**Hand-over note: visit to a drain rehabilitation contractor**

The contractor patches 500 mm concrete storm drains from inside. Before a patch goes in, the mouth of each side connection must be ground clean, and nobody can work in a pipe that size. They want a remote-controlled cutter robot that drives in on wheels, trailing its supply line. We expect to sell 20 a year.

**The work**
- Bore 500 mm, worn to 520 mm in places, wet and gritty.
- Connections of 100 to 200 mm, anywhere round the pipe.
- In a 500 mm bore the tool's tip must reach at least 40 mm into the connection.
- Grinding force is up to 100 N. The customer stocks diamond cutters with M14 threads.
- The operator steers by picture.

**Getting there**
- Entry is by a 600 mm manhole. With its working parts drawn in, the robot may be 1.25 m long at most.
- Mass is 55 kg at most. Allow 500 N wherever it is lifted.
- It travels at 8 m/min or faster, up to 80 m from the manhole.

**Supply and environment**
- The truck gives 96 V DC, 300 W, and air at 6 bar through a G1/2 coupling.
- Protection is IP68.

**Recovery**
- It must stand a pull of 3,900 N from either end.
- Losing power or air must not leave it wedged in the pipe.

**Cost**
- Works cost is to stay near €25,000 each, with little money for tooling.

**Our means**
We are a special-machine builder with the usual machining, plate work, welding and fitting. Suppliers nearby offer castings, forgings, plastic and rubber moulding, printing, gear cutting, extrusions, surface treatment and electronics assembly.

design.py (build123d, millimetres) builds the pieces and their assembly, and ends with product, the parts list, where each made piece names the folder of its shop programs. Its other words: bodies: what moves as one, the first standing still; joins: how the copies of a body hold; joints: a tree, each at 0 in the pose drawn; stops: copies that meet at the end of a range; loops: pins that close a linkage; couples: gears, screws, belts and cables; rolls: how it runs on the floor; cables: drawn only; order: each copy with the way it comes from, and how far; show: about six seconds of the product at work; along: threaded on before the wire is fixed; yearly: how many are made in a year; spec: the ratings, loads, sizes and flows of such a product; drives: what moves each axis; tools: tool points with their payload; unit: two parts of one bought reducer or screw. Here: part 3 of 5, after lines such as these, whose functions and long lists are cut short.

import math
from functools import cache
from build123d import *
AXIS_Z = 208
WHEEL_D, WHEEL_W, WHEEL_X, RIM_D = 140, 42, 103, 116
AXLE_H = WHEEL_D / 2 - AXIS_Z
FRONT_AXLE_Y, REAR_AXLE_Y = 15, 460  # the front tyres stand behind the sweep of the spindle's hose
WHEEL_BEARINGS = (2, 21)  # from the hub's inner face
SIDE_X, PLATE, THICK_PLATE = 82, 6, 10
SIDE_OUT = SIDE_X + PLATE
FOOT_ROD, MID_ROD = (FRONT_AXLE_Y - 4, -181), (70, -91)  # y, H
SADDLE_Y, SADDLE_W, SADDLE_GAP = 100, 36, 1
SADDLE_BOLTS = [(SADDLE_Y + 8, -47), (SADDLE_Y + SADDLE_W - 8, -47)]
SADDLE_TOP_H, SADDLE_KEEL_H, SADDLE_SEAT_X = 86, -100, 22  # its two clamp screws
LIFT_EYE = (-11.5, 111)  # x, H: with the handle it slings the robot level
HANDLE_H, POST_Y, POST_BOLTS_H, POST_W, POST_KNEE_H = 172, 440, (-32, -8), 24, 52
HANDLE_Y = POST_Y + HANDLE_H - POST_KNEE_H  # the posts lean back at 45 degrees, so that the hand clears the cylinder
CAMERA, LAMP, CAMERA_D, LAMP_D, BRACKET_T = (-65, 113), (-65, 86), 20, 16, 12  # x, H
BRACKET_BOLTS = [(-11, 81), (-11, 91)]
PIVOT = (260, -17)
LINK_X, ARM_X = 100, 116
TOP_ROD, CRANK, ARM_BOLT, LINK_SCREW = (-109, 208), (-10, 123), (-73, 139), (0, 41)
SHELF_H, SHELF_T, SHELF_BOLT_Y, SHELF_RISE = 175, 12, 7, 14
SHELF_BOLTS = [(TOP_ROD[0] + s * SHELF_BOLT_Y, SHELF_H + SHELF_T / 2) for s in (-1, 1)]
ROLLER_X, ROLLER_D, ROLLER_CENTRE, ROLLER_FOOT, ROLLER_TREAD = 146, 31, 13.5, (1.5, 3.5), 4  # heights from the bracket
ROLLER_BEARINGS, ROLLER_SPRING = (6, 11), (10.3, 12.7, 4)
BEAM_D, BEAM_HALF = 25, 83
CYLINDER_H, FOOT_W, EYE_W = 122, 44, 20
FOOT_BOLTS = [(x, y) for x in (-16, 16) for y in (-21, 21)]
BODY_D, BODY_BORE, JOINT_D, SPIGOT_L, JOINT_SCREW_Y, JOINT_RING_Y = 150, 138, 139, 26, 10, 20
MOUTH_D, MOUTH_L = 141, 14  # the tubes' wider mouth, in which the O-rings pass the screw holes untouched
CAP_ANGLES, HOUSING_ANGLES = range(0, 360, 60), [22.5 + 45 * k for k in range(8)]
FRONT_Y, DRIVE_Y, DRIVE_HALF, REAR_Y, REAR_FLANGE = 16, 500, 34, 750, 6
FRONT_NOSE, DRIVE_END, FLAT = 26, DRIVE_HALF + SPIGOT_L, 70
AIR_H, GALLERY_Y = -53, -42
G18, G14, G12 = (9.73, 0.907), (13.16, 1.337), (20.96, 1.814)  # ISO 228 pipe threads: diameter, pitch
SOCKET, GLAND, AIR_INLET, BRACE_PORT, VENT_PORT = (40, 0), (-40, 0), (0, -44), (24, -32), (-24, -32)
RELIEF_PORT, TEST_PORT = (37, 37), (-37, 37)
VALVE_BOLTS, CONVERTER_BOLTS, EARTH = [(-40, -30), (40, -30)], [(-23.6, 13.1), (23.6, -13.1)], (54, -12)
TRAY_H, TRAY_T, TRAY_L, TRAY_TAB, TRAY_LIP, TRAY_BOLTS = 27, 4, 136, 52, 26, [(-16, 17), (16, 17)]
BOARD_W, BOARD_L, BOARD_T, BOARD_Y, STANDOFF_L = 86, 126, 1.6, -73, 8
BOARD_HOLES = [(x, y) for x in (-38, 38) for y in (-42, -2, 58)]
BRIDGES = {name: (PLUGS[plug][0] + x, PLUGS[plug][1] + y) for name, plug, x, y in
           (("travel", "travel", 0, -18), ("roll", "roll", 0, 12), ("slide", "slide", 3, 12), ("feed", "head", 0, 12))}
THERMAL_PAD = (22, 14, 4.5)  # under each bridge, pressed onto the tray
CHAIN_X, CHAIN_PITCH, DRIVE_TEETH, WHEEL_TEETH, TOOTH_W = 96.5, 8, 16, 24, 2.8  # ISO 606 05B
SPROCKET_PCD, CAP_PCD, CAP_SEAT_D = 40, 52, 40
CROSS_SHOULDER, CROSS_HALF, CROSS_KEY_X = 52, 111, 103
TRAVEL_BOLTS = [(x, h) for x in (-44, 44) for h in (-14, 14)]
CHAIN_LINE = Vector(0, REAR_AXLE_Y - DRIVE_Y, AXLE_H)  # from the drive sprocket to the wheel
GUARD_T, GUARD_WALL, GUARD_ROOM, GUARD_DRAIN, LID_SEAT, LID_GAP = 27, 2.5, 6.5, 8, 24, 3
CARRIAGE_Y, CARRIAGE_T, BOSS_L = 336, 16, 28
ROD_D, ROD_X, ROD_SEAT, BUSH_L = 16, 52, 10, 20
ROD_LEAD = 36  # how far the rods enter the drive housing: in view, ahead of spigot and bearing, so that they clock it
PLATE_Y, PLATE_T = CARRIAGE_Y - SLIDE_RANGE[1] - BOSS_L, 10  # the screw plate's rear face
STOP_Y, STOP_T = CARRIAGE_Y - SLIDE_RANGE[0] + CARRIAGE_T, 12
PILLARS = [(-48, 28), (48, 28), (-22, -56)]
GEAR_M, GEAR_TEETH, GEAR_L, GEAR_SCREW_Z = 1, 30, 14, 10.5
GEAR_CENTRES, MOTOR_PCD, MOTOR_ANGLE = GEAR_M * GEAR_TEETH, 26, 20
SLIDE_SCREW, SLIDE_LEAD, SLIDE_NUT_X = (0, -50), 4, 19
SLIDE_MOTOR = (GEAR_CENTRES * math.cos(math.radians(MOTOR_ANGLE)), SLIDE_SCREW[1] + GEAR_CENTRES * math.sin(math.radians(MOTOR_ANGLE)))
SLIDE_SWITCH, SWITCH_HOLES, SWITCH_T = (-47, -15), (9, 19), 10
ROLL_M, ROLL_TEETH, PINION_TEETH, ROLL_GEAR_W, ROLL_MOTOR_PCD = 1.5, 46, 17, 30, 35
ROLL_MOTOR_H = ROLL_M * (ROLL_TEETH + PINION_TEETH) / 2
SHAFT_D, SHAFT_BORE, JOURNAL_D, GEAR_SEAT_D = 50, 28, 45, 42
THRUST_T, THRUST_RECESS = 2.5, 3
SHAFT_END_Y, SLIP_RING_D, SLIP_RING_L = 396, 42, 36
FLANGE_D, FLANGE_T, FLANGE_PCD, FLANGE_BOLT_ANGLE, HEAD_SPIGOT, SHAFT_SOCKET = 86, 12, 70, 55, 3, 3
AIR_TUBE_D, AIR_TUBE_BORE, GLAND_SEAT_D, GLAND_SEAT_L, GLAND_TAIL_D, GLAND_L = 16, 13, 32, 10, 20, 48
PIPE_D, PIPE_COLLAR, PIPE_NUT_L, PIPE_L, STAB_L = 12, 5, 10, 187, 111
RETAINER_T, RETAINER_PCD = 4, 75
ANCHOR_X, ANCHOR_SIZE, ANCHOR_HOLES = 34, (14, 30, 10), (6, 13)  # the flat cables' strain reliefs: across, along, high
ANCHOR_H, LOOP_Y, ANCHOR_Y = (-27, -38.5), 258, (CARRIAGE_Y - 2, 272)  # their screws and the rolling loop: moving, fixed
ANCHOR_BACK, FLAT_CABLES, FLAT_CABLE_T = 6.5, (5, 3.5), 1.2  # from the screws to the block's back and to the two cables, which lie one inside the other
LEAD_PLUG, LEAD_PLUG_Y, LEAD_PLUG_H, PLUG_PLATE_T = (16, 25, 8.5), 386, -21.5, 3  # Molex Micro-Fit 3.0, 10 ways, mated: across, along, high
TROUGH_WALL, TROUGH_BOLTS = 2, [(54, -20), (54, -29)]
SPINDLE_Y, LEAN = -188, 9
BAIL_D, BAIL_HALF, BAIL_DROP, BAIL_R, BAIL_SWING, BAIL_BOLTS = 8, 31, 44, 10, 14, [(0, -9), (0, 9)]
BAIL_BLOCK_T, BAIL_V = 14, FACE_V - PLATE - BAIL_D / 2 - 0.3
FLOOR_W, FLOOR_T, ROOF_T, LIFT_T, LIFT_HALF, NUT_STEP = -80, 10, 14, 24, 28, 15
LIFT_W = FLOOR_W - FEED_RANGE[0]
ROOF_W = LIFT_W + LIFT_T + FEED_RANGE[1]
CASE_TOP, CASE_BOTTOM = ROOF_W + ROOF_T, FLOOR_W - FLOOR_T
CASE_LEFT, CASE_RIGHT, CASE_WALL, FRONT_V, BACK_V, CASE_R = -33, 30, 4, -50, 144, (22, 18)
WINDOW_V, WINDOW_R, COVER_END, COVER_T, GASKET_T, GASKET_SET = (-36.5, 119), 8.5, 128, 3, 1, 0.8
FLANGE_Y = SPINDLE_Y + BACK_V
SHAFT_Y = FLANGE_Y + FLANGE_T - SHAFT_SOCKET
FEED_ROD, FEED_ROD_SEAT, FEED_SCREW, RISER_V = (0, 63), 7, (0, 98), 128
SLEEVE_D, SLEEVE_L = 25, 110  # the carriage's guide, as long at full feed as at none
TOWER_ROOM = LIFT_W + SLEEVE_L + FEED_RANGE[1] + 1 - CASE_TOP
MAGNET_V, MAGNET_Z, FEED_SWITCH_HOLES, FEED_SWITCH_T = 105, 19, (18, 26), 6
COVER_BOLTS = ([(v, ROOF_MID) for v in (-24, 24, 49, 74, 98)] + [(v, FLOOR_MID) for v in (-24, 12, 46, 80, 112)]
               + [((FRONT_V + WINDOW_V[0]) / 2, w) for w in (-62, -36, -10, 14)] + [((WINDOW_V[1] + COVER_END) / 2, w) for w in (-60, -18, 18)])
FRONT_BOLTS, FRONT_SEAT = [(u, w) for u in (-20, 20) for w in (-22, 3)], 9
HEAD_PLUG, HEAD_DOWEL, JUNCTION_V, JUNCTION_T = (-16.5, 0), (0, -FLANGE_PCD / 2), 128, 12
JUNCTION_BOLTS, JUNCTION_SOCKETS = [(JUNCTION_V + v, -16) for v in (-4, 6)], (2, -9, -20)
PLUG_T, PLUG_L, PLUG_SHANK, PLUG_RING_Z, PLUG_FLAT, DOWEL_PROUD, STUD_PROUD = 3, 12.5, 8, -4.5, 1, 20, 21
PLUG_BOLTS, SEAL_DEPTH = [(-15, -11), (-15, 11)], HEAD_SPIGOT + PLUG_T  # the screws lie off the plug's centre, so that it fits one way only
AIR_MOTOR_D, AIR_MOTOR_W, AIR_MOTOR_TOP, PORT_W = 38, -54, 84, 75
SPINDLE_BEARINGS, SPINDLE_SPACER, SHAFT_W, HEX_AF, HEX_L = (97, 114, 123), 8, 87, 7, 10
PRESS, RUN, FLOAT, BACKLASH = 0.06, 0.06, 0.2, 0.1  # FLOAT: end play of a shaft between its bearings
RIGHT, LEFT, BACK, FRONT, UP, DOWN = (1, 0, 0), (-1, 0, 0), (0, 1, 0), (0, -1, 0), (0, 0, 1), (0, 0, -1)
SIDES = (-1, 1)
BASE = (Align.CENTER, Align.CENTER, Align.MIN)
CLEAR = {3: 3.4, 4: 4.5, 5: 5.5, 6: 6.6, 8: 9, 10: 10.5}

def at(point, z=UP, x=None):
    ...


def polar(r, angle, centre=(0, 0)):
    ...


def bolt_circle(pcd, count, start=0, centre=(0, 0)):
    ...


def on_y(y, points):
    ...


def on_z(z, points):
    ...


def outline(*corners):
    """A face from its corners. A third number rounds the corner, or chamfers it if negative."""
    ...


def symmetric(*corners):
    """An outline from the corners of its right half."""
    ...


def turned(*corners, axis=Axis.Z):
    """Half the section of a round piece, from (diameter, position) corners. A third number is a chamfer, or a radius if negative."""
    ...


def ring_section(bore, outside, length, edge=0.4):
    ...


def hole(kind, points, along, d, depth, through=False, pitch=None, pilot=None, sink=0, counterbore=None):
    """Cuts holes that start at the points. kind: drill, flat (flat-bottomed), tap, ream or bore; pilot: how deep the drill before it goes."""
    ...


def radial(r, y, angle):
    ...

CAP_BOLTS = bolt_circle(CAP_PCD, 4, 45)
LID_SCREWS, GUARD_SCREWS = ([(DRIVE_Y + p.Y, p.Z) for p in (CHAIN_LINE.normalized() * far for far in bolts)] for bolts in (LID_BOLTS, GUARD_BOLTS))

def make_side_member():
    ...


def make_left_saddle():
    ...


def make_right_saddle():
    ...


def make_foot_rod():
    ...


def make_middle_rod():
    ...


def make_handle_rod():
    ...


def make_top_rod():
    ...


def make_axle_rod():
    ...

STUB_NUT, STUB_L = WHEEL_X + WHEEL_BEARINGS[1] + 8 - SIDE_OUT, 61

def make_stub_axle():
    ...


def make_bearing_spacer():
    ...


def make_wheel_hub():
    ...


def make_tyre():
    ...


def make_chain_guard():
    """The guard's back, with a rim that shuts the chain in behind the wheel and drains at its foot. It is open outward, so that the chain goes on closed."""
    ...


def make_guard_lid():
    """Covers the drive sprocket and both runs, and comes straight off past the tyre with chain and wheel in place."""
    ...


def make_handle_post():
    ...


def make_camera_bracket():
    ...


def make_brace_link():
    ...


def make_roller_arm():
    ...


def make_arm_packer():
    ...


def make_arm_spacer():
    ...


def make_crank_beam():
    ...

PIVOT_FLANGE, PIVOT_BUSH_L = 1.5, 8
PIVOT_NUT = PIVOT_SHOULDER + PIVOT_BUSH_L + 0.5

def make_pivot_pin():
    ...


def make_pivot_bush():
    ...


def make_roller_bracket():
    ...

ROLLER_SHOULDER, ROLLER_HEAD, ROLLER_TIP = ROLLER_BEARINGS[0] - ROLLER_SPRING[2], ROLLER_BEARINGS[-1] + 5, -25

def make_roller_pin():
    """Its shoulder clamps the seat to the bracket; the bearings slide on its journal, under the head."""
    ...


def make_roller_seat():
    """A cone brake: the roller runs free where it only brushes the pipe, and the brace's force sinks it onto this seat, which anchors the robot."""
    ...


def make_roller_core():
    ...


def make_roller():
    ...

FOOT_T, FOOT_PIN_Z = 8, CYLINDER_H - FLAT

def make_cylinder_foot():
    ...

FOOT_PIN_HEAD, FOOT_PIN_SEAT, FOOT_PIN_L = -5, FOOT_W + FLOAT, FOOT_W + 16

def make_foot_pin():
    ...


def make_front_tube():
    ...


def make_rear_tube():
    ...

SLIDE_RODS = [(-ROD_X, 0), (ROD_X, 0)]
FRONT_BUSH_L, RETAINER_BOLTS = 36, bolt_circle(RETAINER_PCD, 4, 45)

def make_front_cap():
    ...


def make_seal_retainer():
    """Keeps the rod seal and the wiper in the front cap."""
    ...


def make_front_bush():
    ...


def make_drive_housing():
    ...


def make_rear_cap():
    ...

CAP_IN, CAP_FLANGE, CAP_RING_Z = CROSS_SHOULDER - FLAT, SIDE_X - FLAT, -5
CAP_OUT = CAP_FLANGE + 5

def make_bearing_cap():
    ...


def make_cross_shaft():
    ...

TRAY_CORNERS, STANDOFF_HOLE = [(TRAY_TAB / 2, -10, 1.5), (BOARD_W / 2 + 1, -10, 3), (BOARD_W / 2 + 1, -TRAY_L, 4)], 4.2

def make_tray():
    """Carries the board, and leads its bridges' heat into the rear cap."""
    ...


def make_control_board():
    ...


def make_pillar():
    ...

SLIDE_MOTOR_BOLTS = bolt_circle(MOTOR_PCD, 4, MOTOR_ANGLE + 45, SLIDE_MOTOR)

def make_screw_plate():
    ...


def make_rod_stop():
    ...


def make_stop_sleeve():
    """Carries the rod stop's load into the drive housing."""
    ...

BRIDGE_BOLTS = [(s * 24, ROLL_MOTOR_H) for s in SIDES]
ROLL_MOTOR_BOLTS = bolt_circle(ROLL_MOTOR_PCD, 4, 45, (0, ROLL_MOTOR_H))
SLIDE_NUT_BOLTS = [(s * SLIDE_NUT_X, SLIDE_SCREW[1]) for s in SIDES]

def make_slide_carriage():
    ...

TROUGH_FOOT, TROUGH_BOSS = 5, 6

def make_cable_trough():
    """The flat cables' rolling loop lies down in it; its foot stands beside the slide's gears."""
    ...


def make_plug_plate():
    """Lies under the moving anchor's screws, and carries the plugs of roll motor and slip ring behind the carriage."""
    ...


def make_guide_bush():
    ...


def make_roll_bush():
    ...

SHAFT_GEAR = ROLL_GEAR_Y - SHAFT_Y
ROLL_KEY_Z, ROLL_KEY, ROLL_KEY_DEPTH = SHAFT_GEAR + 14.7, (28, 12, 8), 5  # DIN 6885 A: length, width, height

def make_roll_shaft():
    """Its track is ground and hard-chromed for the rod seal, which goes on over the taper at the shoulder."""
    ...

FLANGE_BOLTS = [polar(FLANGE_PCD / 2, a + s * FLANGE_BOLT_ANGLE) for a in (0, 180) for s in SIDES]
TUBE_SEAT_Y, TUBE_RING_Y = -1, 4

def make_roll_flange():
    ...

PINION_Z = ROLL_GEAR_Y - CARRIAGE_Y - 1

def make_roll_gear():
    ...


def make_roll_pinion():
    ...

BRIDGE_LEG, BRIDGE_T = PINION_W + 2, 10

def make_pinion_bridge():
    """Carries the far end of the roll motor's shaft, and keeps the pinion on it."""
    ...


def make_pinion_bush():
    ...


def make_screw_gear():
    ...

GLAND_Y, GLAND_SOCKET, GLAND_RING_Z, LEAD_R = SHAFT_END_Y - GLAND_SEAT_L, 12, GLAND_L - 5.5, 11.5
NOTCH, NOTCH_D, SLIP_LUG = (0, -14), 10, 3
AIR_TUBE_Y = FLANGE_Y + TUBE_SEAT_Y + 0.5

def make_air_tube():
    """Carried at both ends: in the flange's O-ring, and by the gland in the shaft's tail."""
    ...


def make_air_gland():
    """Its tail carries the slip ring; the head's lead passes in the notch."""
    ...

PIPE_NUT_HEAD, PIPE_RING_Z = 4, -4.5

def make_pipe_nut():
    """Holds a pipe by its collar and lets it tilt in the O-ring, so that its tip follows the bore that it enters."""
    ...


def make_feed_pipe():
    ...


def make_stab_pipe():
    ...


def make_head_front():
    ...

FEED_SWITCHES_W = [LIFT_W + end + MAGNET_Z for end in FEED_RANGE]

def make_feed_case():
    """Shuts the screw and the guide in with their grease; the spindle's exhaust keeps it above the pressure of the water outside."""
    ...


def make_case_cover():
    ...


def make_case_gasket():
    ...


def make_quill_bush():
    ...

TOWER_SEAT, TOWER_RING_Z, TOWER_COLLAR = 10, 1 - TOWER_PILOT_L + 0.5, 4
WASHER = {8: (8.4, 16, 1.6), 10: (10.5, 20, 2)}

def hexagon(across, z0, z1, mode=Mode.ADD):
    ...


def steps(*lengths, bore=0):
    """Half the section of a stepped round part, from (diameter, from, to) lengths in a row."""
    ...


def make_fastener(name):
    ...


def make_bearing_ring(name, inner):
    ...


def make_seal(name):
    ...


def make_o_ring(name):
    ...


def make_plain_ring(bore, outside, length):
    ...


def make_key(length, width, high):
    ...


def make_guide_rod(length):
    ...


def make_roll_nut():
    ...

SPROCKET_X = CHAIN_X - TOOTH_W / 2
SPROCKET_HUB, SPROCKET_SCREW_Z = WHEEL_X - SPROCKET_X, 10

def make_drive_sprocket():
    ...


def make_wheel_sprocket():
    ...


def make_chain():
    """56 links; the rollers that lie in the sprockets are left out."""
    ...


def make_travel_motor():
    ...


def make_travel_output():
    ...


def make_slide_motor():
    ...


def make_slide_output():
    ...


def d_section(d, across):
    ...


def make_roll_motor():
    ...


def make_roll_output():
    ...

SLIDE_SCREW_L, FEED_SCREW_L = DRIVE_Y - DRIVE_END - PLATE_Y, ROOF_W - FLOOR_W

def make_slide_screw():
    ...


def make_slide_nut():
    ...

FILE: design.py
SLIP_RING_Y, SLIP_TAB_T, SLIP_COLLAR = CARRIAGE_Y + CARRIAGE_T + BRIDGE_LEG + BRIDGE_T, 1.5, 7
SLIP_SCREW_Z = SLIP_RING_L - SLIP_COLLAR / 2


def make_slip_stator():
    """Its tab lies under one of the bridge's screws."""
    x, h = BRIDGE_BOLTS[0]
    with BuildPart() as part:
        with BuildSketch(Plane.XZ):
            SlotCenterPoint((x / 2, h / 2), (x, h), 12)
            with Locations((x, h)):
                Circle(CLEAR[6] / 2, mode=Mode.SUBTRACT)
        extrude(amount=SLIP_TAB_T, dir=BACK)
        revolve(turned((0, 0), (SLIP_RING_D, 0), (SLIP_RING_D, SLIP_RING_L - SLIP_COLLAR - 0.5, 1), (0, SLIP_RING_L - SLIP_COLLAR - 0.5), axis=Axis.Y), Axis.Y)
        Cylinder(20.2, 1, rotation=(90, 0, 0), mode=Mode.SUBTRACT)  # clear of the shaft's end
        Cylinder(15.05, 2 * SLIP_RING_L, rotation=(90, 0, 0), mode=Mode.SUBTRACT)
    return part.part


def make_slip_rotor():
    """Its lead leaves by a lug, which clocks it in the gland's notch, and runs uncut to the head's plug."""
    with BuildPart() as part:
        with BuildSketch(Plane.XY.offset(-SLIP_LUG)):
            with Locations(NOTCH):
                Circle(NOTCH_D / 2 - 0.2)
            Circle(14.6, mode=Mode.INTERSECT)
            Circle(GLAND_TAIL_D / 2 + 0.4, mode=Mode.SUBTRACT)
        extrude(amount=SLIP_LUG)
        revolve(ring_section(GLAND_TAIL_D, 30, SLIP_RING_L), Axis.Z)
        hole("tap", [(15, 0, SLIP_SCREW_Z)], LEFT, 3, 6, through=True)
    return part.part


def make_cable_anchor():
    """The two flat cables run through it uncut."""
    across, along, high = ANCHOR_SIZE
    with BuildPart() as part:
        with Locations((0, 0, ANCHOR_BACK)):
            Box(across, along, high, align=(Align.CENTER, Align.MIN, Align.MAX))
        chamfer(part.edges().filter_by(Axis.Y), 1.5)
        hole("drill", [(-across / 2, y, 0) for y in ANCHOR_HOLES], RIGHT, CLEAR[3], across, through=True)
    return part.part


def make_lead_plug():
    with BuildPart() as part:
        Box(*LEAD_PLUG, align=(Align.CENTER, Align.MIN, Align.MIN))
        with Locations((0, LEAD_PLUG[1], LEAD_PLUG[2])):  # latch
            Box(4, 13, 2.5, align=(Align.CENTER, Align.MAX, Align.MIN))
    return part.part


def make_plug_tie():
    """Round both plugs and their plate; its head is left out."""
    across, high = LEAD_PLUG[0] + PLUG_PLATE_T, 2 * LEAD_PLUG[2]
    with BuildPart() as part:
        with BuildSketch(Plane.XZ):
            RectangleRounded(across + 2, high + 2, 1)
            Rectangle(across, high, mode=Mode.SUBTRACT)
        extrude(amount=3.6, dir=BACK)
    return part.part


def make_thermal_pad():
    with BuildPart() as part:
        Box(*THERMAL_PAD, align=BASE)
    return part.part


MOTOR_RING_W, SHOULDER_RING_W = PORT_W - 14, AIR_MOTOR_TOP - 0.55


def make_air_motor():
    """Its two O-rings shut the hose's hole in the quill off from the bearings and from the feed case."""
    with BuildPart() as part:
        revolve(turned((0, AIR_MOTOR_W + 6), (18, AIR_MOTOR_W + 6), (18, AIR_MOTOR_W), (AIR_MOTOR_D, AIR_MOTOR_W, 0.6), (AIR_MOTOR_D, MOTOR_RING_W - 1), (35.7, MOTOR_RING_W - 1),
                       (35.7, MOTOR_RING_W + 1), (AIR_MOTOR_D, MOTOR_RING_W + 1), (AIR_MOTOR_D, AIR_MOTOR_TOP, 0.8), (35, AIR_MOTOR_TOP), (35, AIR_MOTOR_TOP - 1.15),
                       (30.8, AIR_MOTOR_TOP - 1.15), (30.8, AIR_MOTOR_TOP), (10.1, AIR_MOTOR_TOP), (10.1, AIR_MOTOR_TOP - 14), (0, AIR_MOTOR_TOP - 14)), Axis.Z)
        hole("flat", [(0, AIR_MOTOR_D / 2, PORT_W)], FRONT, G14[0], 10)
    return part.part


def make_air_rotor():
    with BuildPart() as part:
        revolve(steps((10, AIR_MOTOR_TOP - 14, SHAFT_W - 1)), Axis.Z)
        hexagon(HEX_AF, SHAFT_W - 1, SHAFT_W + HEX_L - 1)
    return part.part


CYLINDER_PIN, CRANK_PIN = Vector(0, DRIVE_Y, CYLINDER_H), Vector(0, PIVOT[0] + CRANK[0], PIVOT[1] + CRANK[1])
CYLINDER_L, BARREL_END, BARREL_PORT, SPRING_PORT = (CRANK_PIN - CYLINDER_PIN).length, 190, 176, 37


def make_cylinder_barrel():
    with BuildPart() as part:
        revolve(turned((0, 24), (55, 24, 4), (55, 46, 0.5), (53, 46), (53, 162), (55, 162, 0.5), (55, BARREL_END - 6, 2), (32, BARREL_END - 6), (32, BARREL_END, 1),
                       (20.1, BARREL_END), (20.1, 95), (0, 95)), Axis.Z)
        with BuildSketch(Plane.YZ):
            add(symmetric((14, -14, 14), (14, 26)))
            Circle(6, mode=Mode.SUBTRACT)
        extrude(amount=EYE_W / 2, both=True)
        for s, port in zip(SIDES, (SPRING_PORT, BARREL_PORT)):  # G1/8 push-in elbows
            with Locations(at((s * 26, 0, port), (s, 0, 0))):
                Cylinder(6, 16, align=BASE)
            with Locations(at((s * 36, 0, port), DOWN)):
                Cylinder(5.5, 18, align=BASE)
    return part.part


def make_cylinder_rod():
    with BuildPart() as part:
        revolve(steps((20, 130, CYLINDER_L - 15)), Axis.Z)
        hexagon(24, CYLINDER_L - 28, CYLINDER_L - 20)
        with Locations(at((0, 0, CYLINDER_L), RIGHT)):
            Cylinder(18, EYE_W + 2)
            Cylinder(BEAM_D / 2, 30, mode=Mode.SUBTRACT)
    return part.part


VALVE_L, VALVE_RING = 80, 5


def make_valve_block():
    """Its solenoids and sub-base are drawn as one block."""
    with BuildPart() as part:
        with BuildSketch(Plane.XZ):
            add(symmetric((20, -62, 4), (47, -40, 6), (47, -22, 4)))
            with Locations(*VALVE_BOLTS):
                Circle(CLEAR[5] / 2, mode=Mode.SUBTRACT)
        extrude(amount=8)
        with BuildSketch(Plane.XZ):
            add(symmetric((18, -62, 3), (31, -52, 3), (31, -29, 3)))
        extrude(amount=VALVE_L)
        hole("flat", on_y(0, [AIR_INLET]), FRONT, 14, 20)
        hole("flat", on_y(0, [BRACE_PORT, VENT_PORT]), FRONT, 5, 6)
        hole("bore", [(0, -VALVE_L, AIR_H)], BACK, 12.3, 16, sink=16)
        hole("flat", [(0, VALVE_RING - 1.4 - VALVE_L, AIR_H)], BACK, 15.3, 2.8)
    return part.part


def make_converter():
    with BuildPart() as part:
        with BuildSketch(Plane.XZ):
            RectangleRounded(58, 37, 2)
        extrude(amount=13)
        hole("drill", on_y(0, CONVERTER_BOLTS), FRONT, CLEAR[3], 13, through=True)
    return part.part


JUNCTION_FRONT, JUNCTION_RING_U = JUNCTION_V - 16, CASE_LEFT + 5


def make_junction():
    """Its stem seals in the feed case, and takes the flange's plug."""
    ring = JUNCTION_RING_U - CASE_LEFT
    with BuildPart() as part:
        with BuildSketch(Plane.YZ.offset(CASE_LEFT)):
            add(outline((JUNCTION_FRONT, -26, 2), (BACK_V - 2, -26, 2), (BACK_V - 2, 10, 2), (JUNCTION_FRONT, 10, 2)))
        extrude(amount=-JUNCTION_T)
        with Locations(at((CASE_LEFT, JUNCTION_V, 0), RIGHT)):
            add(Solid.revolve(steps((13.9, 0, ring - 1), (11.6, ring - 1, ring + 1), (13.9, ring + 1, 23)), 360, Axis.Z))
        with Locations(*[at((CASE_LEFT - JUNCTION_T / 2, JUNCTION_FRONT, w), FRONT) for w in JUNCTION_SOCKETS]):  # keyed sockets
            Cylinder(4, 5, align=BASE)
        extrude(at((HEAD_PLUG[0], BACK_V - SEAL_DEPTH, HEAD_PLUG[1]), FRONT, UP) * d_section(10, 10 - PLUG_FLAT), PLUG_L + 0.5, dir=FRONT, mode=Mode.SUBTRACT)
        hole("drill", [(CASE_LEFT, v, w) for v, w in JUNCTION_BOLTS], LEFT, CLEAR[3], JUNCTION_T, through=True)
    return part.part

def make_head_plug():
    """Drawn about the roll axis. Its flange's two screws hold and clock it, and a flat keys its nose in the junction; studs and dowel guide the head on before it enters."""
    (u, w), groove = PLUG_BOLTS[1], (PLUG_RING_Z - 1, PLUG_RING_Z + 1)
    with BuildPart() as part:
        with BuildSketch():
            with Locations(HEAD_PLUG):
                Circle(7.5)
            SlotCenterPoint((u, 0), (u, w), 8.5)
        extrude(amount=PLUG_T)
        with Locations(HEAD_PLUG):
            add(Solid.revolve(turned((0, -PLUG_SHANK), (9.95, -PLUG_SHANK, 0.6), (9.95, groove[0]), (7.6, groove[0]), (7.6, groove[1]), (9.95, groove[1]), (9.95, 0), (0, 0)), 360, Axis.Z))
        extrude(at((*HEAD_PLUG, PLUG_T), UP, BACK) * d_section(9.9, 9.9 - PLUG_FLAT), PLUG_L, dir=UP)
        chamfer(part.edges().group_by(Axis.Z)[-1], 0.8)
        hole("drill", on_z(PLUG_T, PLUG_BOLTS), DOWN, CLEAR[3], PLUG_T, through=True, sink=6.8)
    return part.part


def make_exhaust_valve():
    with BuildPart() as part:
        revolve(turned((0, 0), (G12[0], 0), (G12[0], FLOOR_T - 1, 1), (0, FLOOR_T - 1)), Axis.Z)
        hexagon(10, 0, 5, Mode.SUBTRACT)
    return part.part


def make_magnet():
    with BuildPart() as part:
        revolve(turned((0, 0), (6, 0, 0.2), (6, 3, 0.2), (0, 3)), Axis.Z)
    return part.part


def make_feed_switch():
    with BuildPart() as part:
        with Locations((-4, 0)):
            Box(34, 10, FEED_SWITCH_T, align=(Align.MIN, Align.CENTER, Align.MIN))
        hole("drill", [(x, 0, 0) for x in FEED_SWITCH_HOLES], UP, CLEAR[3], FEED_SWITCH_T, through=True)
    return part.part


def make_limit_switch():
    with BuildPart() as part:
        Box(26, 10, SWITCH_T, align=(Align.MIN, Align.CENTER, Align.MIN))
        hole("drill", [(x, 0, 0) for x in SWITCH_HOLES], UP, CLEAR[3], SWITCH_T, through=True)
    return part.part


@cache
def make_fitting(thread, length, across, barrel, high, bore):
    """A screw-in plug, socket or coupling: its shoulder at z = 0."""
    with BuildPart() as part:
        hexagon(across, 0, 6)
        revolve(turned((0, -length), (thread, -length, 0.6), (thread, 6), (barrel, 6), (barrel, high - 4, 0.5), (barrel - 2, high - 4), (barrel - 2, high, 0.5), (0, high)), Axis.Z)
        if bore:
            Cylinder(bore / 2, 120, mode=Mode.SUBTRACT)
    return part.part


ELBOW_Z, ELBOW_L, LUG_T, LUG_L = 13, 26, 0.8, 6.5
EYES = {8: (13, 20, 6, 8), 12: (20.5, 30, 9, 12)}  # DIN 580: thread's length, collar and eye, collar's height, ring's thickness
TEE_Z, TEE_BRANCH, TEE_L = 14, 16, 28
CAMERA_LEAD, BRACE_HOSE, SPRING_HOSE = (-50, 60, 5), (18, 77, 6), (-18, 77, 6)  # where they lie on the body: x, height, diameter


def make_elbow():
    with BuildPart() as part:
        revolve(steps((G14[0], -12, 0), (17, 0, 21)), Axis.Z)
        with Locations(at((0, 0, ELBOW_Z), RIGHT)):
            Cylinder(7.9, ELBOW_L, align=BASE)
            Cylinder(4.5, ELBOW_L, align=BASE, mode=Mode.SUBTRACT)
        revolve(steps((9.2, -12, ELBOW_Z + 5)), Axis.Z, mode=Mode.SUBTRACT)
    return part.part


def make_vent_tee():
    """Joins the cylinder's spring chamber to the brace valve's exhaust, ahead of the non-return valve: it breathes only the brace's own spent air."""
    with BuildPart() as part:
        hexagon(14, 0, 6)
        revolve(steps((G18[0], -7, 0), (13.8, 0, TEE_L - 5), (11, TEE_L - 5, TEE_L)), Axis.Z)
        with Locations(at((0, 0, TEE_Z), RIGHT)):
            Cylinder(6.5, TEE_BRANCH, align=BASE)
            Cylinder(1.9, TEE_BRANCH, align=BASE, mode=Mode.SUBTRACT)
        Cylinder(2, 3 * TEE_L, mode=Mode.SUBTRACT)
        hole("flat", [(TEE_BRANCH, 0, TEE_Z)], LEFT, G18[0], 8)
    return part.part


def make_cable_gland():
    with BuildPart() as part:
        revolve(turned((0, -8), (12, -8), (12, 5.5), (16.8, 5.5), (16.8, 17), (12, 22), (0, 22)), Axis.Z)
        hexagon(15, 0, 3.5)
        Cylinder(3, 60, mode=Mode.SUBTRACT)
    return part.part


def make_earth_lug():
    with BuildPart() as part:
        with BuildSketch():
            SlotCenterPoint((3.25, 0), (0, 0), 8)
            Circle(2.15, mode=Mode.SUBTRACT)
        extrude(amount=LUG_T)
        with Locations((LUG_L, 0)):
            Cylinder(2, 6, align=BASE)
    return part.part


def make_cable_tie(*leads):
    """Round the body and the leads on it, each (x, height, diameter), from right to left; its head is left out."""
    def loop(out):
        rounds = [(Vector(), BODY_D / 2)] + [(Vector(x, h), d / 2) for x, h, d in leads]
        normals = [math.degrees(math.atan2((b - a).Y, (b - a).X) - math.acos((r - following) / (b - a).length)) for (a, r), (b, following) in zip(rounds, rounds[1:] + rounds[:1])]
        edges = [Edge.make_three_point_arc(*[centre + polar(r + out, normals[k - 1] + t * ((normals[k] - normals[k - 1]) % 360)) for t in (0, 0.5, 1)])
                 for k, (centre, r) in enumerate(rounds)]
        return Wire([e for arc, following in zip(edges, edges[1:] + edges[:1]) for e in (arc, Edge.make_line(arc @ 1, following @ 0))])

    with BuildPart() as part:
        extrude(Face(loop(1.3), [loop(0)]), 4.8, dir=UP)
    return part.part


def make_eye_bolt(m):
    length, eye, collar, ring = EYES[m]
    with BuildPart() as part:
        revolve(turned((0, -length), (m, -length, 0.8), (m, 0), (eye, 0), (eye - 2, collar), (0, collar)), Axis.Z)
        with Locations((0, 0, eye / 2 + ring - 0.5)):
            Torus((eye + ring) / 2, ring / 2, rotation=(90, 0, 0))
    return part.part


CAMERA_L, LAMP_L = 52, 42


def make_barrel_unit(d, hood, length):
    """The camera or the lamp: its hood stops against the bracket."""
    with BuildPart() as part:
        revolve(turned((0, 2 - hood), (d - 3, 2 - hood), (d - 1, -hood), (d + 3, -hood, 0.8), (d + 3, 0), (d, 0), (d, length - 8, 2), (9, length - 8), (9, length, 1), (0, length)), Axis.Z)
    return part.part


# ======== Places

BODY = Pos(0, 0, AXIS_Z)
ROLL = BODY * Rot(0, -LEAN, 0)
HEAD = ROLL * Pos(0, SPINDLE_Y, 0)
BRACE = BODY * Pos(0, *PIVOT)
DRIVE, CARRIAGE, REAR = (BODY * Pos(0, y, 0) for y in (DRIVE_Y, CARRIAGE_Y, REAR_Y))
INSIDE_REAR = REAR * Pos(0, -SPIGOT_L, 0)
TRAY = INSIDE_REAR * Pos(0, 0, TRAY_H)
BOARD = TRAY * Pos(0, BOARD_Y, STANDOFF_L)
CYLINDER = BODY * at(CYLINDER_PIN, CRANK_PIN - CYLINDER_PIN, RIGHT)
BAIL = HEAD * Pos(0, BAIL_V, 0) * Rot(90 - BAIL_SWING, 0, 0)
SHAFT = ROLL * at((0, SHAFT_Y, 0), BACK, UP)
WHEELS = [(s, y) for y in (FRONT_AXLE_Y, REAR_AXLE_Y) for s in SIDES]
JOINTS = [(FRONT_Y, 1, CAP_ANGLES), (DRIVE_Y - DRIVE_HALF, -1, HOUSING_ANGLES), (DRIVE_Y + DRIVE_HALF, 1, HOUSING_ANGLES), (REAR_Y, -1, CAP_ANGLES)]
SHELF_Z = SHELF_H + SHELF_T
ROLLERS_AT = [BRACE * Pos(s * ROLLER_X, TOP_ROD[0], SHELF_Z) for s in SIDES]
GUARDS_AT = [DRIVE * at((s * SIDE_OUT, 0, 0), (s, 0, 0), CHAIN_LINE.cross(Vector(s, 0, 0))) for s in SIDES]
HEAD_PLUG_AT = ROLL * at((0, FLANGE_Y - HEAD_SPIGOT, 0), FRONT, RIGHT)
RETAINER, GLAND_AT = BODY * at((0, FRONT_Y - FRONT_NOSE, 0), FRONT, RIGHT), ROLL * at((0, GLAND_Y, 0), BACK, UP)
PIPE_NUTS_AT = [DRIVE * at((0, -DRIVE_END, 0), FRONT), DRIVE * at((0, DRIVE_END, AIR_H), BACK)]
LOOP_X, ANCHOR_OUT = ANCHOR_X + ANCHOR_SIZE[0] / 2, ANCHOR_X + ANCHOR_SIZE[0]
LEAD_PLUG_X = ANCHOR_OUT - LEAD_PLUG[0] / 2
ANCHORS_AT = [BODY * Pos(LOOP_X, y, h) * Rot(0, turn, 0) for y, h, turn in zip(ANCHOR_Y, ANCHOR_H, (0, 180))]
SLIP_RING = ROLL * at((0, SLIP_RING_Y, 0), BACK, UP)
COVER = HEAD * at((CASE_RIGHT + GASKET_SET, 0, 0), RIGHT, BACK)
FEED_SWITCHES_AT = [HEAD * at((CASE_LEFT, MAGNET_V, w), LEFT, BACK) for w in FEED_SWITCHES_W]


def outward(s, x, y, h, frame=BODY):
    """On the side s, x from the middle, with z pointing out."""
    return frame * at((s * x, y, h), (s, 0, 0), UP)


def inward(s, x, y, h, frame=BODY):
    return frame * at((s * x, y, h), (-s, 0, 0), UP)


def plate(s, x, thick, frame=BODY):
    """A flat piece that stands along the pipe, with its inner face x from the middle."""
    return frame * at((x if s > 0 else -x - thick, 0, 0), RIGHT, BACK)


def rearward(point, y, angle=0, frame=BODY):
    return frame * at((point[0], y, point[1]), BACK, radial(1, 0, angle))


def upright(point, w, angle=0):
    return HEAD * Pos(*point, w) * Rot(0, 0, angle)


# Teeth stand in each other's gaps: the screw's gear is turned by whole teeth from the line of centres, the motor's by whole teeth and a half
TOOTH = 360 / GEAR_TEETH
SLIDE_SCREW_AT = rearward(SLIDE_SCREW, PLATE_Y, MOTOR_ANGLE - 9 * TOOTH)
SLIDE_OUTPUT_AT = rearward(SLIDE_MOTOR, PLATE_Y - PLATE_T, MOTOR_ANGLE - 4.5 * TOOTH)
GEARS_AT = [SLIDE_SCREW_AT, SLIDE_OUTPUT_AT * Pos(0, 0, PLATE_T)]
FEED_SCREW_AT, VENT_TEE = upright(FEED_SCREW, FLOOR_W), rearward(VENT_PORT, REAR_Y + REAR_FLANGE, 195)
ROLL_OUTPUT_AT = rearward((0, ROLL_MOTOR_H), CARRIAGE_Y, 90 - LEAN * ROLL_TEETH / PINION_TEETH)
SWITCHES_AT = [rearward(SLIDE_SWITCH, PLATE_Y, -90), BODY * at((SLIDE_SWITCH[0], STOP_Y, SLIDE_SWITCH[1]), FRONT, DOWN)]
BEARINGS_AT = {"Wheel bearing": [outward(s, WHEEL_X + z, y, AXLE_H) for s, y in WHEELS for z in WHEEL_BEARINGS],
               "Cross bearing": [outward(s, CROSS_SHOULDER, DRIVE_Y, 0) for s in SIDES],
               "Slide bearing": [SLIDE_SCREW_AT * Pos(0, 0, z) for z in (-7, SLIDE_SCREW_L)],
               "Roller bearing": [place * Pos(0, 0, z) for place in ROLLERS_AT for z in ROLLER_BEARINGS],
               "Feed bearing": [FEED_SCREW_AT * Pos(0, 0, -6)], "Roof bearing": [FEED_SCREW_AT * Pos(0, 0, FEED_SCREW_L)],
               "Lower bearing": [HEAD * Pos(0, 0, SPINDLE_BEARINGS[0])],
               "Spindle bearing": [HEAD * Pos(0, 0, w) for w in SPINDLE_BEARINGS[1:]]}
SLIDE_ROD_L = DRIVE_Y - DRIVE_END - FRONT_Y - SPIGOT_L + ROD_SEAT + ROD_LEAD
FEED_ROD_L = CASE_TOP + TOWER_ROOM + TOWER_SEAT - FLOOR_W + FEED_ROD_SEAT - 0.2
HOSE_FITTING, SMALL_FITTING = (G14[0], 9, 17, 16.5, 22, 9), (G18[0], 7, 12, 11, 18, 4)


def copies(shape, places):
    return [place * shape for place in places]


def fasteners(name, places):
    return copies(make_fastener(name), places)


def rings(name, inner):
    return copies(make_bearing_ring(name, inner), BEARINGS_AT[name])


if __name__ == "__main__":
    assembly = Compound(children=[
        *copies(make_side_member(), [plate(s, SIDE_X, PLATE) for s in SIDES]),  # Side member
        BODY * Pos(0, SADDLE_Y, 0) * make_left_saddle(),  # Left saddle-1
        BODY * Pos(0, SADDLE_Y, 0) * make_right_saddle(),  # Right saddle-1
        *fasteners("Saddle screw", [outward(1, SADDLE_SEAT_X, SADDLE_Y + SADDLE_W / 2, h) for h in (SADDLE_TOP_H, SADDLE_KEEL_H)]),  # Saddle screw
        *fasteners("Frame washer", [outward(s, SIDE_OUT, *p) for s in SIDES for p in SADDLE_BOLTS]),  # Frame washer
        *fasteners("Frame washer", [inward(s, SIDE_X, REAR_AXLE_Y, AXLE_H) for s in SIDES]),  # Frame washer
        *fasteners("Saddle bolt", [outward(s, SIDE_OUT + WASHER[8][2], *p) for s in SIDES for p in SADDLE_BOLTS]),  # Saddle bolt
        outward(1, 0, *FOOT_ROD) * make_foot_rod(),  # Foot rod-1
        *fasteners("Foot rod bolt", [outward(s, SIDE_OUT, *FOOT_ROD) for s in SIDES]),  # Foot rod bolt
        outward(1, 0, *MID_ROD) * make_middle_rod(),  # Middle rod-1
        *fasteners("Rod screw", [outward(s, SIDE_OUT, *MID_ROD) for s in SIDES]),  # Rod screw
        outward(1, 0, FRONT_AXLE_Y, AXLE_H) * make_axle_rod(),  # Axle rod-1
        *fasteners("Axle nut", [inward(s, SIDE_X, FRONT_AXLE_Y, AXLE_H) for s in SIDES]),  # Axle nut
        *fasteners("Axle bolt", [inward(s, SIDE_X - WASHER[8][2], REAR_AXLE_Y, AXLE_H) for s in SIDES]),  # Axle bolt
        *copies(make_stub_axle(), [outward(s, SIDE_OUT, y, AXLE_H) for s, y in WHEELS]),  # Stub axle
        *copies(make_wheel_hub(), [outward(s, WHEEL_X, y, AXLE_H) for s, y in WHEELS]),  # Wheel hub
        *copies(make_tyre(), [outward(s, WHEEL_X, y, AXLE_H) for s, y in WHEELS]),  # Tyre
        *rings("Wheel bearing", True),  # Wheel bearing inner
        *rings("Wheel bearing", False),  # Wheel bearing outer
        *copies(make_bearing_spacer(), [outward(s, WHEEL_X + WHEEL_BEARINGS[0] + 8, y, AXLE_H) for s, y in WHEELS]),  # Bearing spacer
        *fasteners("Wheel nut", [outward(s, SIDE_OUT + STUB_NUT, y, AXLE_H) for s, y in WHEELS]),  # Wheel nut
        *copies(make_wheel_sprocket(), [outward(s, SPROCKET_X, REAR_AXLE_Y, AXLE_H) for s in SIDES]),  # Wheel sprocket
        *fasteners("Sprocket screw", [inward(s, SPROCKET_X, y, h) for s in SIDES for y, h in bolt_circle(SPROCKET_PCD, 4, 0, (REAR_AXLE_Y, AXLE_H))]),  # Sprocket screw
        *copies(make_chain(), [plate(s, CHAIN_X, 0) for s in SIDES]),  # Chain
        *copies(make_chain_guard(), GUARDS_AT),  # Chain guard
        *fasteners("Guard screw", [outward(s, SIDE_OUT + GUARD_WALL, *p) for s in SIDES for p in GUARD_SCREWS]),  # Guard screw
        *copies(make_guard_lid(), GUARDS_AT),  # Guard lid
        *fasteners("Lid screw", [outward(s, SIDE_OUT + LID_SEAT, *p) for s in SIDES for p in LID_SCREWS]),  # Lid screw
        *copies(make_handle_post(), [Pos(0, POST_Y, 0) * plate(s, SIDE_OUT, THICK_PLATE) for s in SIDES]),  # Handle post
        *fasteners("Post screw", [outward(s, SIDE_OUT + THICK_PLATE, POST_Y, h) for s in SIDES for h in POST_BOLTS_H]),  # Post screw
        outward(1, 0, HANDLE_Y, HANDLE_H) * make_handle_rod(),  # Handle rod-1
        *fasteners("Handle screw", [outward(s, SIDE_OUT + THICK_PLATE, HANDLE_Y, HANDLE_H) for s in SIDES]),  # Handle screw
        BODY * at((LIFT_EYE[0], SADDLE_Y + SADDLE_W / 2, LIFT_EYE[1]), UP, BACK) * make_eye_bolt(8),  # Lifting eye-1
        BODY * Pos(0, SADDLE_Y - BRACKET_T, 0) * make_camera_bracket(),  # Camera bracket-1
        *fasteners("Bracket screw", [BODY * at(p, FRONT) for p in on_y(SADDLE_Y - BRACKET_T, BRACKET_BOLTS)]),  # Bracket screw
        rearward(CAMERA, SADDLE_Y - BRACKET_T) * make_barrel_unit(CAMERA_D, 22, CAMERA_L),  # Camera-1
        rearward(LAMP, SADDLE_Y - BRACKET_T) * make_barrel_unit(LAMP_D, 16, LAMP_L),  # Lamp-1
        *fasteners("Camera set screw", [outward(-1, d / 2 + 5 - x, SADDLE_Y - BRACKET_T / 2, h) for (x, h), d in ((CAMERA, CAMERA_D), (LAMP, LAMP_D))]),  # Camera set screw

        *copies(make_pivot_pin(), [outward(s, SIDE_OUT, *PIVOT) for s in SIDES]),  # Pivot pin
        *fasteners("Pivot thin nut", [inward(s, SIDE_X, *PIVOT) for s in SIDES]),  # Pivot thin nut
        *fasteners("Pivot washer", [outward(s, SIDE_OUT + PIVOT_NUT, *PIVOT) for s in SIDES]),  # Pivot washer
        *fasteners("Pivot nut", [outward(s, SIDE_OUT + PIVOT_NUT + WASHER[10][2], *PIVOT) for s in SIDES]),  # Pivot nut
        *copies(make_pivot_bush(), [outward(s, LINK_X - PIVOT_FLANGE, *PIVOT) for s in SIDES]),  # Pivot bush
        *copies(make_brace_link(), [plate(s, LINK_X, PLATE, BRACE) for s in SIDES]),  # Brace link
        *copies(make_arm_packer(), [plate(s, LINK_X + PLATE, THICK_PLATE, BRACE) for s in SIDES]),  # Arm packer
        *copies(make_arm_spacer(), [outward(s, LINK_X + PLATE, *ARM_BOLT, BRACE) for s in SIDES]),  # Arm spacer
        *copies(make_roller_arm(), [plate(s, ARM_X, PLATE, BRACE) for s in SIDES]),  # Roller arm
        *fasteners("Arm screw", [outward(s, ARM_X + PLATE, *ARM_BOLT, BRACE) for s in SIDES]),  # Arm screw
        *fasteners("Arm nut", [inward(s, LINK_X, *ARM_BOLT, BRACE) for s in SIDES]),  # Arm nut
        outward(1, 0, *TOP_ROD, BRACE) * make_top_rod(),  # Top rod-1
        *fasteners("Top screw", [outward(s, ARM_X + PLATE, *TOP_ROD, BRACE) for s in SIDES]),  # Top screw
        outward(1, 0, *CRANK, BRACE) * make_crank_beam(),  # Crank beam-1
        *fasteners("Crank screw", [outward(s, LINK_X + PLATE, *CRANK, BRACE) for s in SIDES]),  # Crank screw
        *fasteners("Link screw", [outward(s, LINK_X + PLATE, *LINK_SCREW, BRACE) for s in SIDES]),  # Link screw
        *copies(make_roller_bracket(), [BRACE * at((s * (ARM_X + PLATE), TOP_ROD[0], SHELF_H), UP, (s, 0, 0)) for s in SIDES]),  # Roller bracket
        *fasteners("Shelf bolt", [inward(s, LINK_X, *p, BRACE) for s in SIDES for p in SHELF_BOLTS]),  # Shelf bolt
        *copies(make_roller_pin(), ROLLERS_AT),  # Roller pin
        *copies(make_roller_seat(), ROLLERS_AT),  # Roller seat
        *copies(make_plain_ring(*ROLLER_SPRING), [place * Pos(0, 0, ROLLER_SHOULDER) for place in ROLLERS_AT]),  # Roller spring
        *copies(make_roller_core(), ROLLERS_AT),  # Roller core
        *copies(make_roller(), ROLLERS_AT),  # Roller
        *rings("Roller bearing", True),  # Roller bearing inner
        *rings("Roller bearing", False),  # Roller bearing outer
        *fasteners("Roller nut", [BRACE * at((s * ROLLER_X, TOP_ROD[0], SHELF_H), DOWN) for s in SIDES]),  # Roller nut
        DRIVE * Pos(0, 0, FLAT) * make_cylinder_foot(),  # Cylinder foot-1
        *fasteners("Foot screw", [DRIVE * Pos(p) for p in on_z(FLAT + FOOT_T, FOOT_BOLTS)]),  # Foot screw
        inward(-1, FOOT_W / 2, DRIVE_Y, CYLINDER_H) * make_foot_pin(),  # Foot pin-1
        *fasteners("Foot pin washer", [outward(1, FOOT_PIN_SEAT - FOOT_W / 2, DRIVE_Y, CYLINDER_H)]),  # Foot pin washer
        *fasteners("Foot pin nut", [outward(1, FOOT_PIN_SEAT - FOOT_W / 2 + WASHER[10][2], DRIVE_Y, CYLINDER_H)]),  # Foot pin nut
        CYLINDER * make_cylinder_barrel(),  # Cylinder barrel-1
        CYLINDER * make_cylinder_rod(),  # Cylinder rod-1

        BODY * Pos(0, FRONT_Y, 0) * make_front_cap(),  # Front cap-1
        rearward((0, 0), FRONT_Y + SPIGOT_L - FRONT_BUSH_L) * make_front_bush(),  # Front bush-1
        BODY * at((0, FRONT_Y - FRONT_NOSE + 14, 0), FRONT) * make_seal("Rod seal"),  # Rod seal-1
        BODY * at((0, FRONT_Y - FRONT_NOSE + 7, 0), FRONT) * make_seal("Rod wiper"),  # Rod wiper-1
        RETAINER * make_seal_retainer(),  # Seal retainer-1
        *fasteners("Retainer screw", [RETAINER * Pos(p) for p in on_z(RETAINER_T - 0.02, RETAINER_BOLTS)]),  # Retainer screw
        BODY * Pos(0, FRONT_Y, 0) * make_front_tube(),  # Front tube-1
        DRIVE * make_drive_housing(),  # Drive housing-1
        DRIVE * Pos(0, DRIVE_HALF, 0) * make_rear_tube(),  # Rear tube-1
        REAR * make_rear_cap(),  # Rear cap-1
        *copies(make_o_ring("Body O-ring"), [rearward((0, 0), y + way * JOINT_RING_Y) for y, way, _ in JOINTS]),  # Body O-ring
        *fasteners("Tube screw", [BODY * at(radial(BODY_D / 2 - 0.38, y + way * JOINT_SCREW_Y, a), radial(1, 0, a)) for y, way, angles in JOINTS for a in angles]),  # Tube screw
        *fasteners("Gallery plug", [DRIVE * at((0, GALLERY_Y, 1.5 - MOUTH_D / 2), DOWN)]),  # Gallery plug
        DRIVE * make_travel_motor(),  # Travel motor-1
        outward(1, 0, DRIVE_Y, 0) * make_travel_output(),  # Travel output-1
        *fasteners("Travel screw", [rearward(p, DRIVE_Y + DRIVE_END + 6) for p in TRAVEL_BOLTS]),  # Travel screw
        outward(1, 0, DRIVE_Y, 0) * make_cross_shaft(),  # Cross shaft-1
        DRIVE * Pos(0, 0, 5.5) * make_key(40, 6, 6),  # Motor key-1
        *copies(make_key(14, 5, 5), [DRIVE * Pos(s * (CROSS_KEY_X - 1), 0, 4.5) for s in SIDES]),  # Sprocket key
        *copies(make_bearing_cap(), [outward(s, FLAT, DRIVE_Y, 0) for s in SIDES]),  # Bearing cap
        *rings("Cross bearing", True),  # Cross bearing inner
        *rings("Cross bearing", False),  # Cross bearing outer
        *copies(make_seal("Shaft seal"), [outward(s, FLAT + CAP_OUT - z, DRIVE_Y, 0) for s in SIDES for z in (14, 7)]),  # Shaft seal
        *copies(make_o_ring("Cap O-ring"), [outward(s, FLAT + CAP_RING_Z, DRIVE_Y, 0) for s in SIDES]),  # Cap O-ring
        *fasteners("Bearing cap screw", [outward(s, SIDE_OUT, *p, DRIVE) for s in SIDES for p in CAP_BOLTS]),  # Bearing cap screw
        *copies(make_drive_sprocket(), [outward(s, SPROCKET_X, DRIVE_Y, 0) for s in SIDES]),  # Drive sprocket
        *fasteners("Sprocket set screw", [DRIVE * at((s * (SPROCKET_X + SPROCKET_SCREW_Z), 0, -13.5), DOWN) for s in SIDES]),  # Sprocket set screw
        *copies(make_pipe_nut(), PIPE_NUTS_AT),  # Pipe nut
        PIPE_NUTS_AT[1] * Pos(0, 0, -PIPE_NUT_L - PIPE_COLLAR) * make_stab_pipe(),  # Stab pipe-1
        PIPE_NUTS_AT[0] * Pos(0, 0, -PIPE_NUT_L - PIPE_COLLAR) * make_feed_pipe(),  # Feed pipe-1

        INSIDE_REAR * make_valve_block(),  # Valve block-1
        *fasteners("Valve screw", [INSIDE_REAR * at(p, FRONT) for p in on_y(-8, VALVE_BOLTS)]),  # Valve screw
        INSIDE_REAR * make_converter(),  # Converter-1
        *fasteners("Converter screw", [INSIDE_REAR * at(p, FRONT) for p in on_y(-13, CONVERTER_BOLTS)]),  # Converter screw
        INSIDE_REAR * at((EARTH[0], 0, EARTH[1]), FRONT, DOWN) * make_earth_lug(),  # Earth lug-1
        *fasteners("Earth screw", [INSIDE_REAR * at((EARTH[0], -LUG_T, EARTH[1]), FRONT)]),  # Earth screw
        TRAY * make_tray(),  # Tray-1
        *fasteners("Tray screw", [TRAY * at(p, FRONT) for p in on_y(-TRAY_T, TRAY_BOLTS)]),  # Tray screw
        *copies(make_plain_ring(3, STANDOFF_HOLE, STANDOFF_L), [BOARD * Pos(p) for p in on_z(-STANDOFF_L, BOARD_HOLES)]),  # Standoff
        *copies(make_thermal_pad(), [BOARD * Pos(p) for p in on_z(TRAY_T - STANDOFF_L, BRIDGES.values())]),  # Thermal pad
        BOARD * make_control_board(),  # Control board-1
        *fasteners("Board screw", [BOARD * Pos(p) for p in on_z(BOARD_T, BOARD_HOLES)]),  # Board screw
        rearward((0, 0), REAR_Y + REAR_FLANGE, 90) * make_eye_bolt(12),  # Towing eye-1
        rearward(SOCKET, REAR_Y + REAR_FLANGE, 90) * make_fitting(20, 12, 24, 23, 40, 0),  # Tether socket-1
        rearward(AIR_INLET, REAR_Y + REAR_FLANGE) * make_fitting(G12[0], 12, 24, 20, 38, 12),  # Air coupling-1
        rearward(BRACE_PORT, REAR_Y + REAR_FLANGE) * make_fitting(*SMALL_FITTING),  # Brace fitting-1
        VENT_TEE * make_vent_tee(),  # Vent tee-1
        VENT_TEE * at((TEE_BRANCH, 0, TEE_Z), RIGHT) * make_fitting(G18[0], 7, 12, 11, 13, 0),  # Vent valve-1
        rearward(RELIEF_PORT, REAR_Y + REAR_FLANGE) * make_fitting(G14[0], 9, 17, 16, 24, 0),  # Relief valve-1
        rearward(TEST_PORT, REAR_Y + REAR_FLANGE) * make_fitting(G18[0], 7, 12, 9, 22, 0),  # Test valve-1
        rearward(GLAND, REAR_Y + REAR_FLANGE) * make_cable_gland(),  # Cable gland-1
        BODY * at((0, 330, 0), FRONT, RIGHT) * make_cable_tie(CAMERA_LEAD),  # Front tie-1
        *copies(make_cable_tie(BRACE_HOSE, SPRING_HOSE, CAMERA_LEAD), [BODY * at((0, y, 0), FRONT, RIGHT) for y in (620, 720)]),  # Rear tie

        *copies(make_guide_rod(SLIDE_ROD_L), [rearward(p, FRONT_Y + SPIGOT_L - ROD_SEAT) for p in SLIDE_RODS]),  # Slide rod
        *copies(make_pillar(), [rearward(p, FRONT_Y + SPIGOT_L) for p in PILLARS]),  # Pillar
        BODY * Pos(0, PLATE_Y, 0) * make_screw_plate(),  # Screw plate-1
        *fasteners("Pillar screw", [rearward(p, PLATE_Y) for p in PILLARS]),  # Pillar screw
        BODY * Pos(0, PLATE_Y, 0) * make_cable_trough(),  # Cable trough-1
        *fasteners("Trough screw", [rearward(p, PLATE_Y + TROUGH_FOOT) for p in TROUGH_BOLTS]),  # Trough screw
        *copies(make_cable_anchor(), ANCHORS_AT),  # Cable anchor
        *fasteners("Anchor screw", [outward(1, ANCHOR_OUT + PLUG_PLATE_T, ANCHOR_Y[0] + y, ANCHOR_H[0]) for y in ANCHOR_HOLES]),  # Anchor screw
        *fasteners("Anchor tapping screw", [outward(1, ANCHOR_OUT, ANCHOR_Y[1] + y, ANCHOR_H[1]) for y in ANCHOR_HOLES]),  # Anchor tapping screw
        plate(1, ANCHOR_OUT, PLUG_PLATE_T) * make_plug_plate(),  # Plug plate-1
        *copies(make_lead_plug(), [BODY * Pos(LEAD_PLUG_X, LEAD_PLUG_Y, LEAD_PLUG_H) * Rot(0, turn, 0) for turn in (0, 180)]),  # Lead plug
        BODY * Pos(LEAD_PLUG_X + PLUG_PLATE_T / 2, LEAD_PLUG_Y + 4, LEAD_PLUG_H) * make_plug_tie(),  # Plug tie-1
        rearward(SLIDE_MOTOR, PLATE_Y - PLATE_T, MOTOR_ANGLE) * make_slide_motor(),  # Slide motor-1
        SLIDE_OUTPUT_AT * make_slide_output(),  # Slide output-1
        *fasteners("Motor screw", [rearward(p, PLATE_Y - 0.04) for p in SLIDE_MOTOR_BOLTS]),  # Motor screw
        *copies(make_screw_gear(), GEARS_AT),  # Screw gear
        *fasteners("Gear set screw", [place * at((8.5, 0, GEAR_SCREW_Z), RIGHT) for place in GEARS_AT]),  # Gear set screw
        SLIDE_SCREW_AT * make_slide_screw(),  # Slide screw-1
        rearward(SLIDE_SCREW, CARRIAGE_Y + CARRIAGE_T) * make_slide_nut(),  # Slide nut-1
        *fasteners("Slide nut screw", [rearward(p, CARRIAGE_Y + CARRIAGE_T + 6) for p in SLIDE_NUT_BOLTS]),  # Slide nut screw
        *rings("Slide bearing", True),  # Slide bearing inner
        *rings("Slide bearing", False),  # Slide bearing outer
        BODY * Pos(0, STOP_Y, 0) * make_rod_stop(),  # Rod stop-1
        *fasteners("Stop set screw", [BODY * Pos(-ROD_X, STOP_Y + STOP_T / 2, ROD_D / 2 + 6)]),  # Stop set screw
        rearward(SLIDE_RODS[0], STOP_Y + STOP_T) * make_stop_sleeve(),  # Stop sleeve-1
        *copies(make_limit_switch(), SWITCHES_AT),  # Limit switch

        *fasteners("Switch screw", [place * Pos(x, 0, SWITCH_T) for place in SWITCHES_AT for x in SWITCH_HOLES]),  # Switch screw
        CARRIAGE * make_slide_carriage(),  # Slide carriage-1
        *copies(make_guide_bush(), [rearward(p, CARRIAGE_Y + y) for y in (-BOSS_L, CARRIAGE_T - BUSH_L) for p in SLIDE_RODS] + [upright(FEED_ROD, LIFT_W + z) for z in (0, SLEEVE_L - BUSH_L)]),  # Guide bush
        *copies(make_roll_bush(), [CARRIAGE * at((0, THRUST_RECESS, 0), BACK), CARRIAGE * at((0, CARRIAGE_T, 0), FRONT)]),  # Roll bush
        rearward((0, ROLL_MOTOR_H), CARRIAGE_Y) * make_roll_motor(),  # Roll motor-1
        ROLL_OUTPUT_AT * make_roll_output(),  # Roll output-1
        *fasteners("Roll motor screw", [rearward(p, CARRIAGE_Y + CARRIAGE_T - 4.5) for p in ROLL_MOTOR_BOLTS]),  # Roll motor screw
        ROLL_OUTPUT_AT * Pos(0, 0, PINION_Z) * make_roll_pinion(),  # Roll pinion-1
        CARRIAGE * Pos(0, CARRIAGE_T, 0) * make_pinion_bridge(),  # Pinion bridge-1
        rearward((0, ROLL_MOTOR_H), CARRIAGE_Y + CARRIAGE_T + BRIDGE_LEG) * make_pinion_bush(),  # Pinion bush-1
        *fasteners("Bridge screw", [rearward(p, SLIP_RING_Y + tab) for p, tab in zip(BRIDGE_BOLTS, (SLIP_TAB_T, 0))]),  # Bridge screw
        BODY * Pos(0, SLIP_RING_Y, 0) * make_slip_stator(),  # Slip ring stator-1
        SLIP_RING * make_slip_rotor(),  # Slip ring rotor-1
        *fasteners("Ring set screw", [SLIP_RING * at(((GLAND_TAIL_D - RUN) / 2 + 5, 0, SLIP_SCREW_Z), RIGHT)]),  # Ring set screw
        SHAFT * make_roll_shaft(),  # Roll shaft-1
        SHAFT * at((GEAR_SEAT_D / 2 - ROLL_KEY_DEPTH, 0, ROLL_KEY_Z), RIGHT, UP) * make_key(*ROLL_KEY),  # Roll key-1
        SHAFT * Pos(0, 0, SHAFT_GEAR) * make_roll_gear(),  # Roll gear-1
        SHAFT * Pos(0, 0, SHAFT_GEAR + ROLL_GEAR_W) * make_roll_nut(),  # Roll nut-1
        ROLL * Pos(0, FLANGE_Y, 0) * make_roll_flange(),  # Roll flange-1
        *fasteners("Head dowel", [rearward(HEAD_DOWEL, FLANGE_Y - DOWEL_PROUD, 0, ROLL)]),  # Head dowel
        HEAD_PLUG_AT * make_head_plug(),  # Head plug-1
        HEAD_PLUG_AT * Pos(*HEAD_PLUG, PLUG_RING_Z) * make_o_ring("Shank O-ring"),  # Shank O-ring-1
        *fasteners("Plug screw", [HEAD_PLUG_AT * Pos(p) for p in on_z(PLUG_T - 0.04, PLUG_BOLTS)]),  # Plug screw
        rearward((0, 0), FLANGE_Y + TUBE_RING_Y) * make_o_ring("Tube O-ring"),  # Tube O-ring-1
        rearward((0, 0), AIR_TUBE_Y) * make_air_tube(),  # Air tube-1
        GLAND_AT * make_air_gland(),  # Air gland-1
        *copies(make_o_ring("Pipe O-ring"), [GLAND_AT * Pos(0, 0, GLAND_RING_Z), rearward((0, AIR_H), VALVE_RING - VALVE_L, 0, INSIDE_REAR)]),  # Pipe O-ring
        *copies(make_o_ring("Pipe O-ring"), [place * Pos(0, 0, PIPE_RING_Z) for place in PIPE_NUTS_AT]),  # Pipe O-ring

        HEAD * make_feed_case(),  # Feed case-1
        *fasteners("Flange stud", [rearward(p, FLANGE_Y + STUD_PROUD, 0, ROLL) for p in FLANGE_BOLTS]),  # Flange stud
        *fasteners("Flange nut", [rearward(p, FLANGE_Y + FLANGE_T, 30, ROLL) for p in FLANGE_BOLTS]),  # Flange nut
        rearward((0, 0), FLANGE_Y - SEAL_DEPTH - 0.6, 0, ROLL) * make_o_ring("Air O-ring"),  # Air O-ring-1
        rearward(HEAD_PLUG, FLANGE_Y - SEAL_DEPTH - 0.6, 0, ROLL) * make_o_ring("Plug O-ring"),  # Plug O-ring-1
        HEAD * Pos(0, RISER_V, CASE_TOP) * make_fitting(*HOSE_FITTING),  # Hose fitting-1
        HEAD * Pos(0, 0, CASE_BOTTOM) * make_exhaust_valve(),  # Exhaust valve-1
        HEAD * at((JUNCTION_RING_U, JUNCTION_V, 0), RIGHT) * make_o_ring("Junction O-ring"),  # Junction O-ring-1
        HEAD * make_junction(),  # Junction-1
        *fasteners("Junction screw", [outward(-1, JUNCTION_T - CASE_LEFT, *p, HEAD) for p in JUNCTION_BOLTS]),  # Junction screw
        *copies(make_feed_switch(), FEED_SWITCHES_AT),  # Feed switch
        *fasteners("Feed switch screw", [place * Pos(x, 0, FEED_SWITCH_T) for place in FEED_SWITCHES_AT for x in FEED_SWITCH_HOLES]),  # Feed switch screw
        COVER * Pos(0, 0, -GASKET_SET) * make_case_gasket(),  # Case gasket-1
        COVER * make_case_cover(),  # Case cover-1
        *fasteners("Cover screw", [COVER * Pos(p) for p in on_z(COVER_T - 0.04, COVER_BOLTS)]),  # Cover screw
        HEAD * Pos(0, FRONT_V, 0) * make_head_front(),  # Head front-1
        *fasteners("Front screw", [HEAD * at(p, FRONT) for p in on_y(FRONT_V - FRONT_SEAT, FRONT_BOLTS)]),  # Front screw
        HEAD * Pos(0, 0, ROOF_W) * make_quill_bush(),  # Quill bush-1
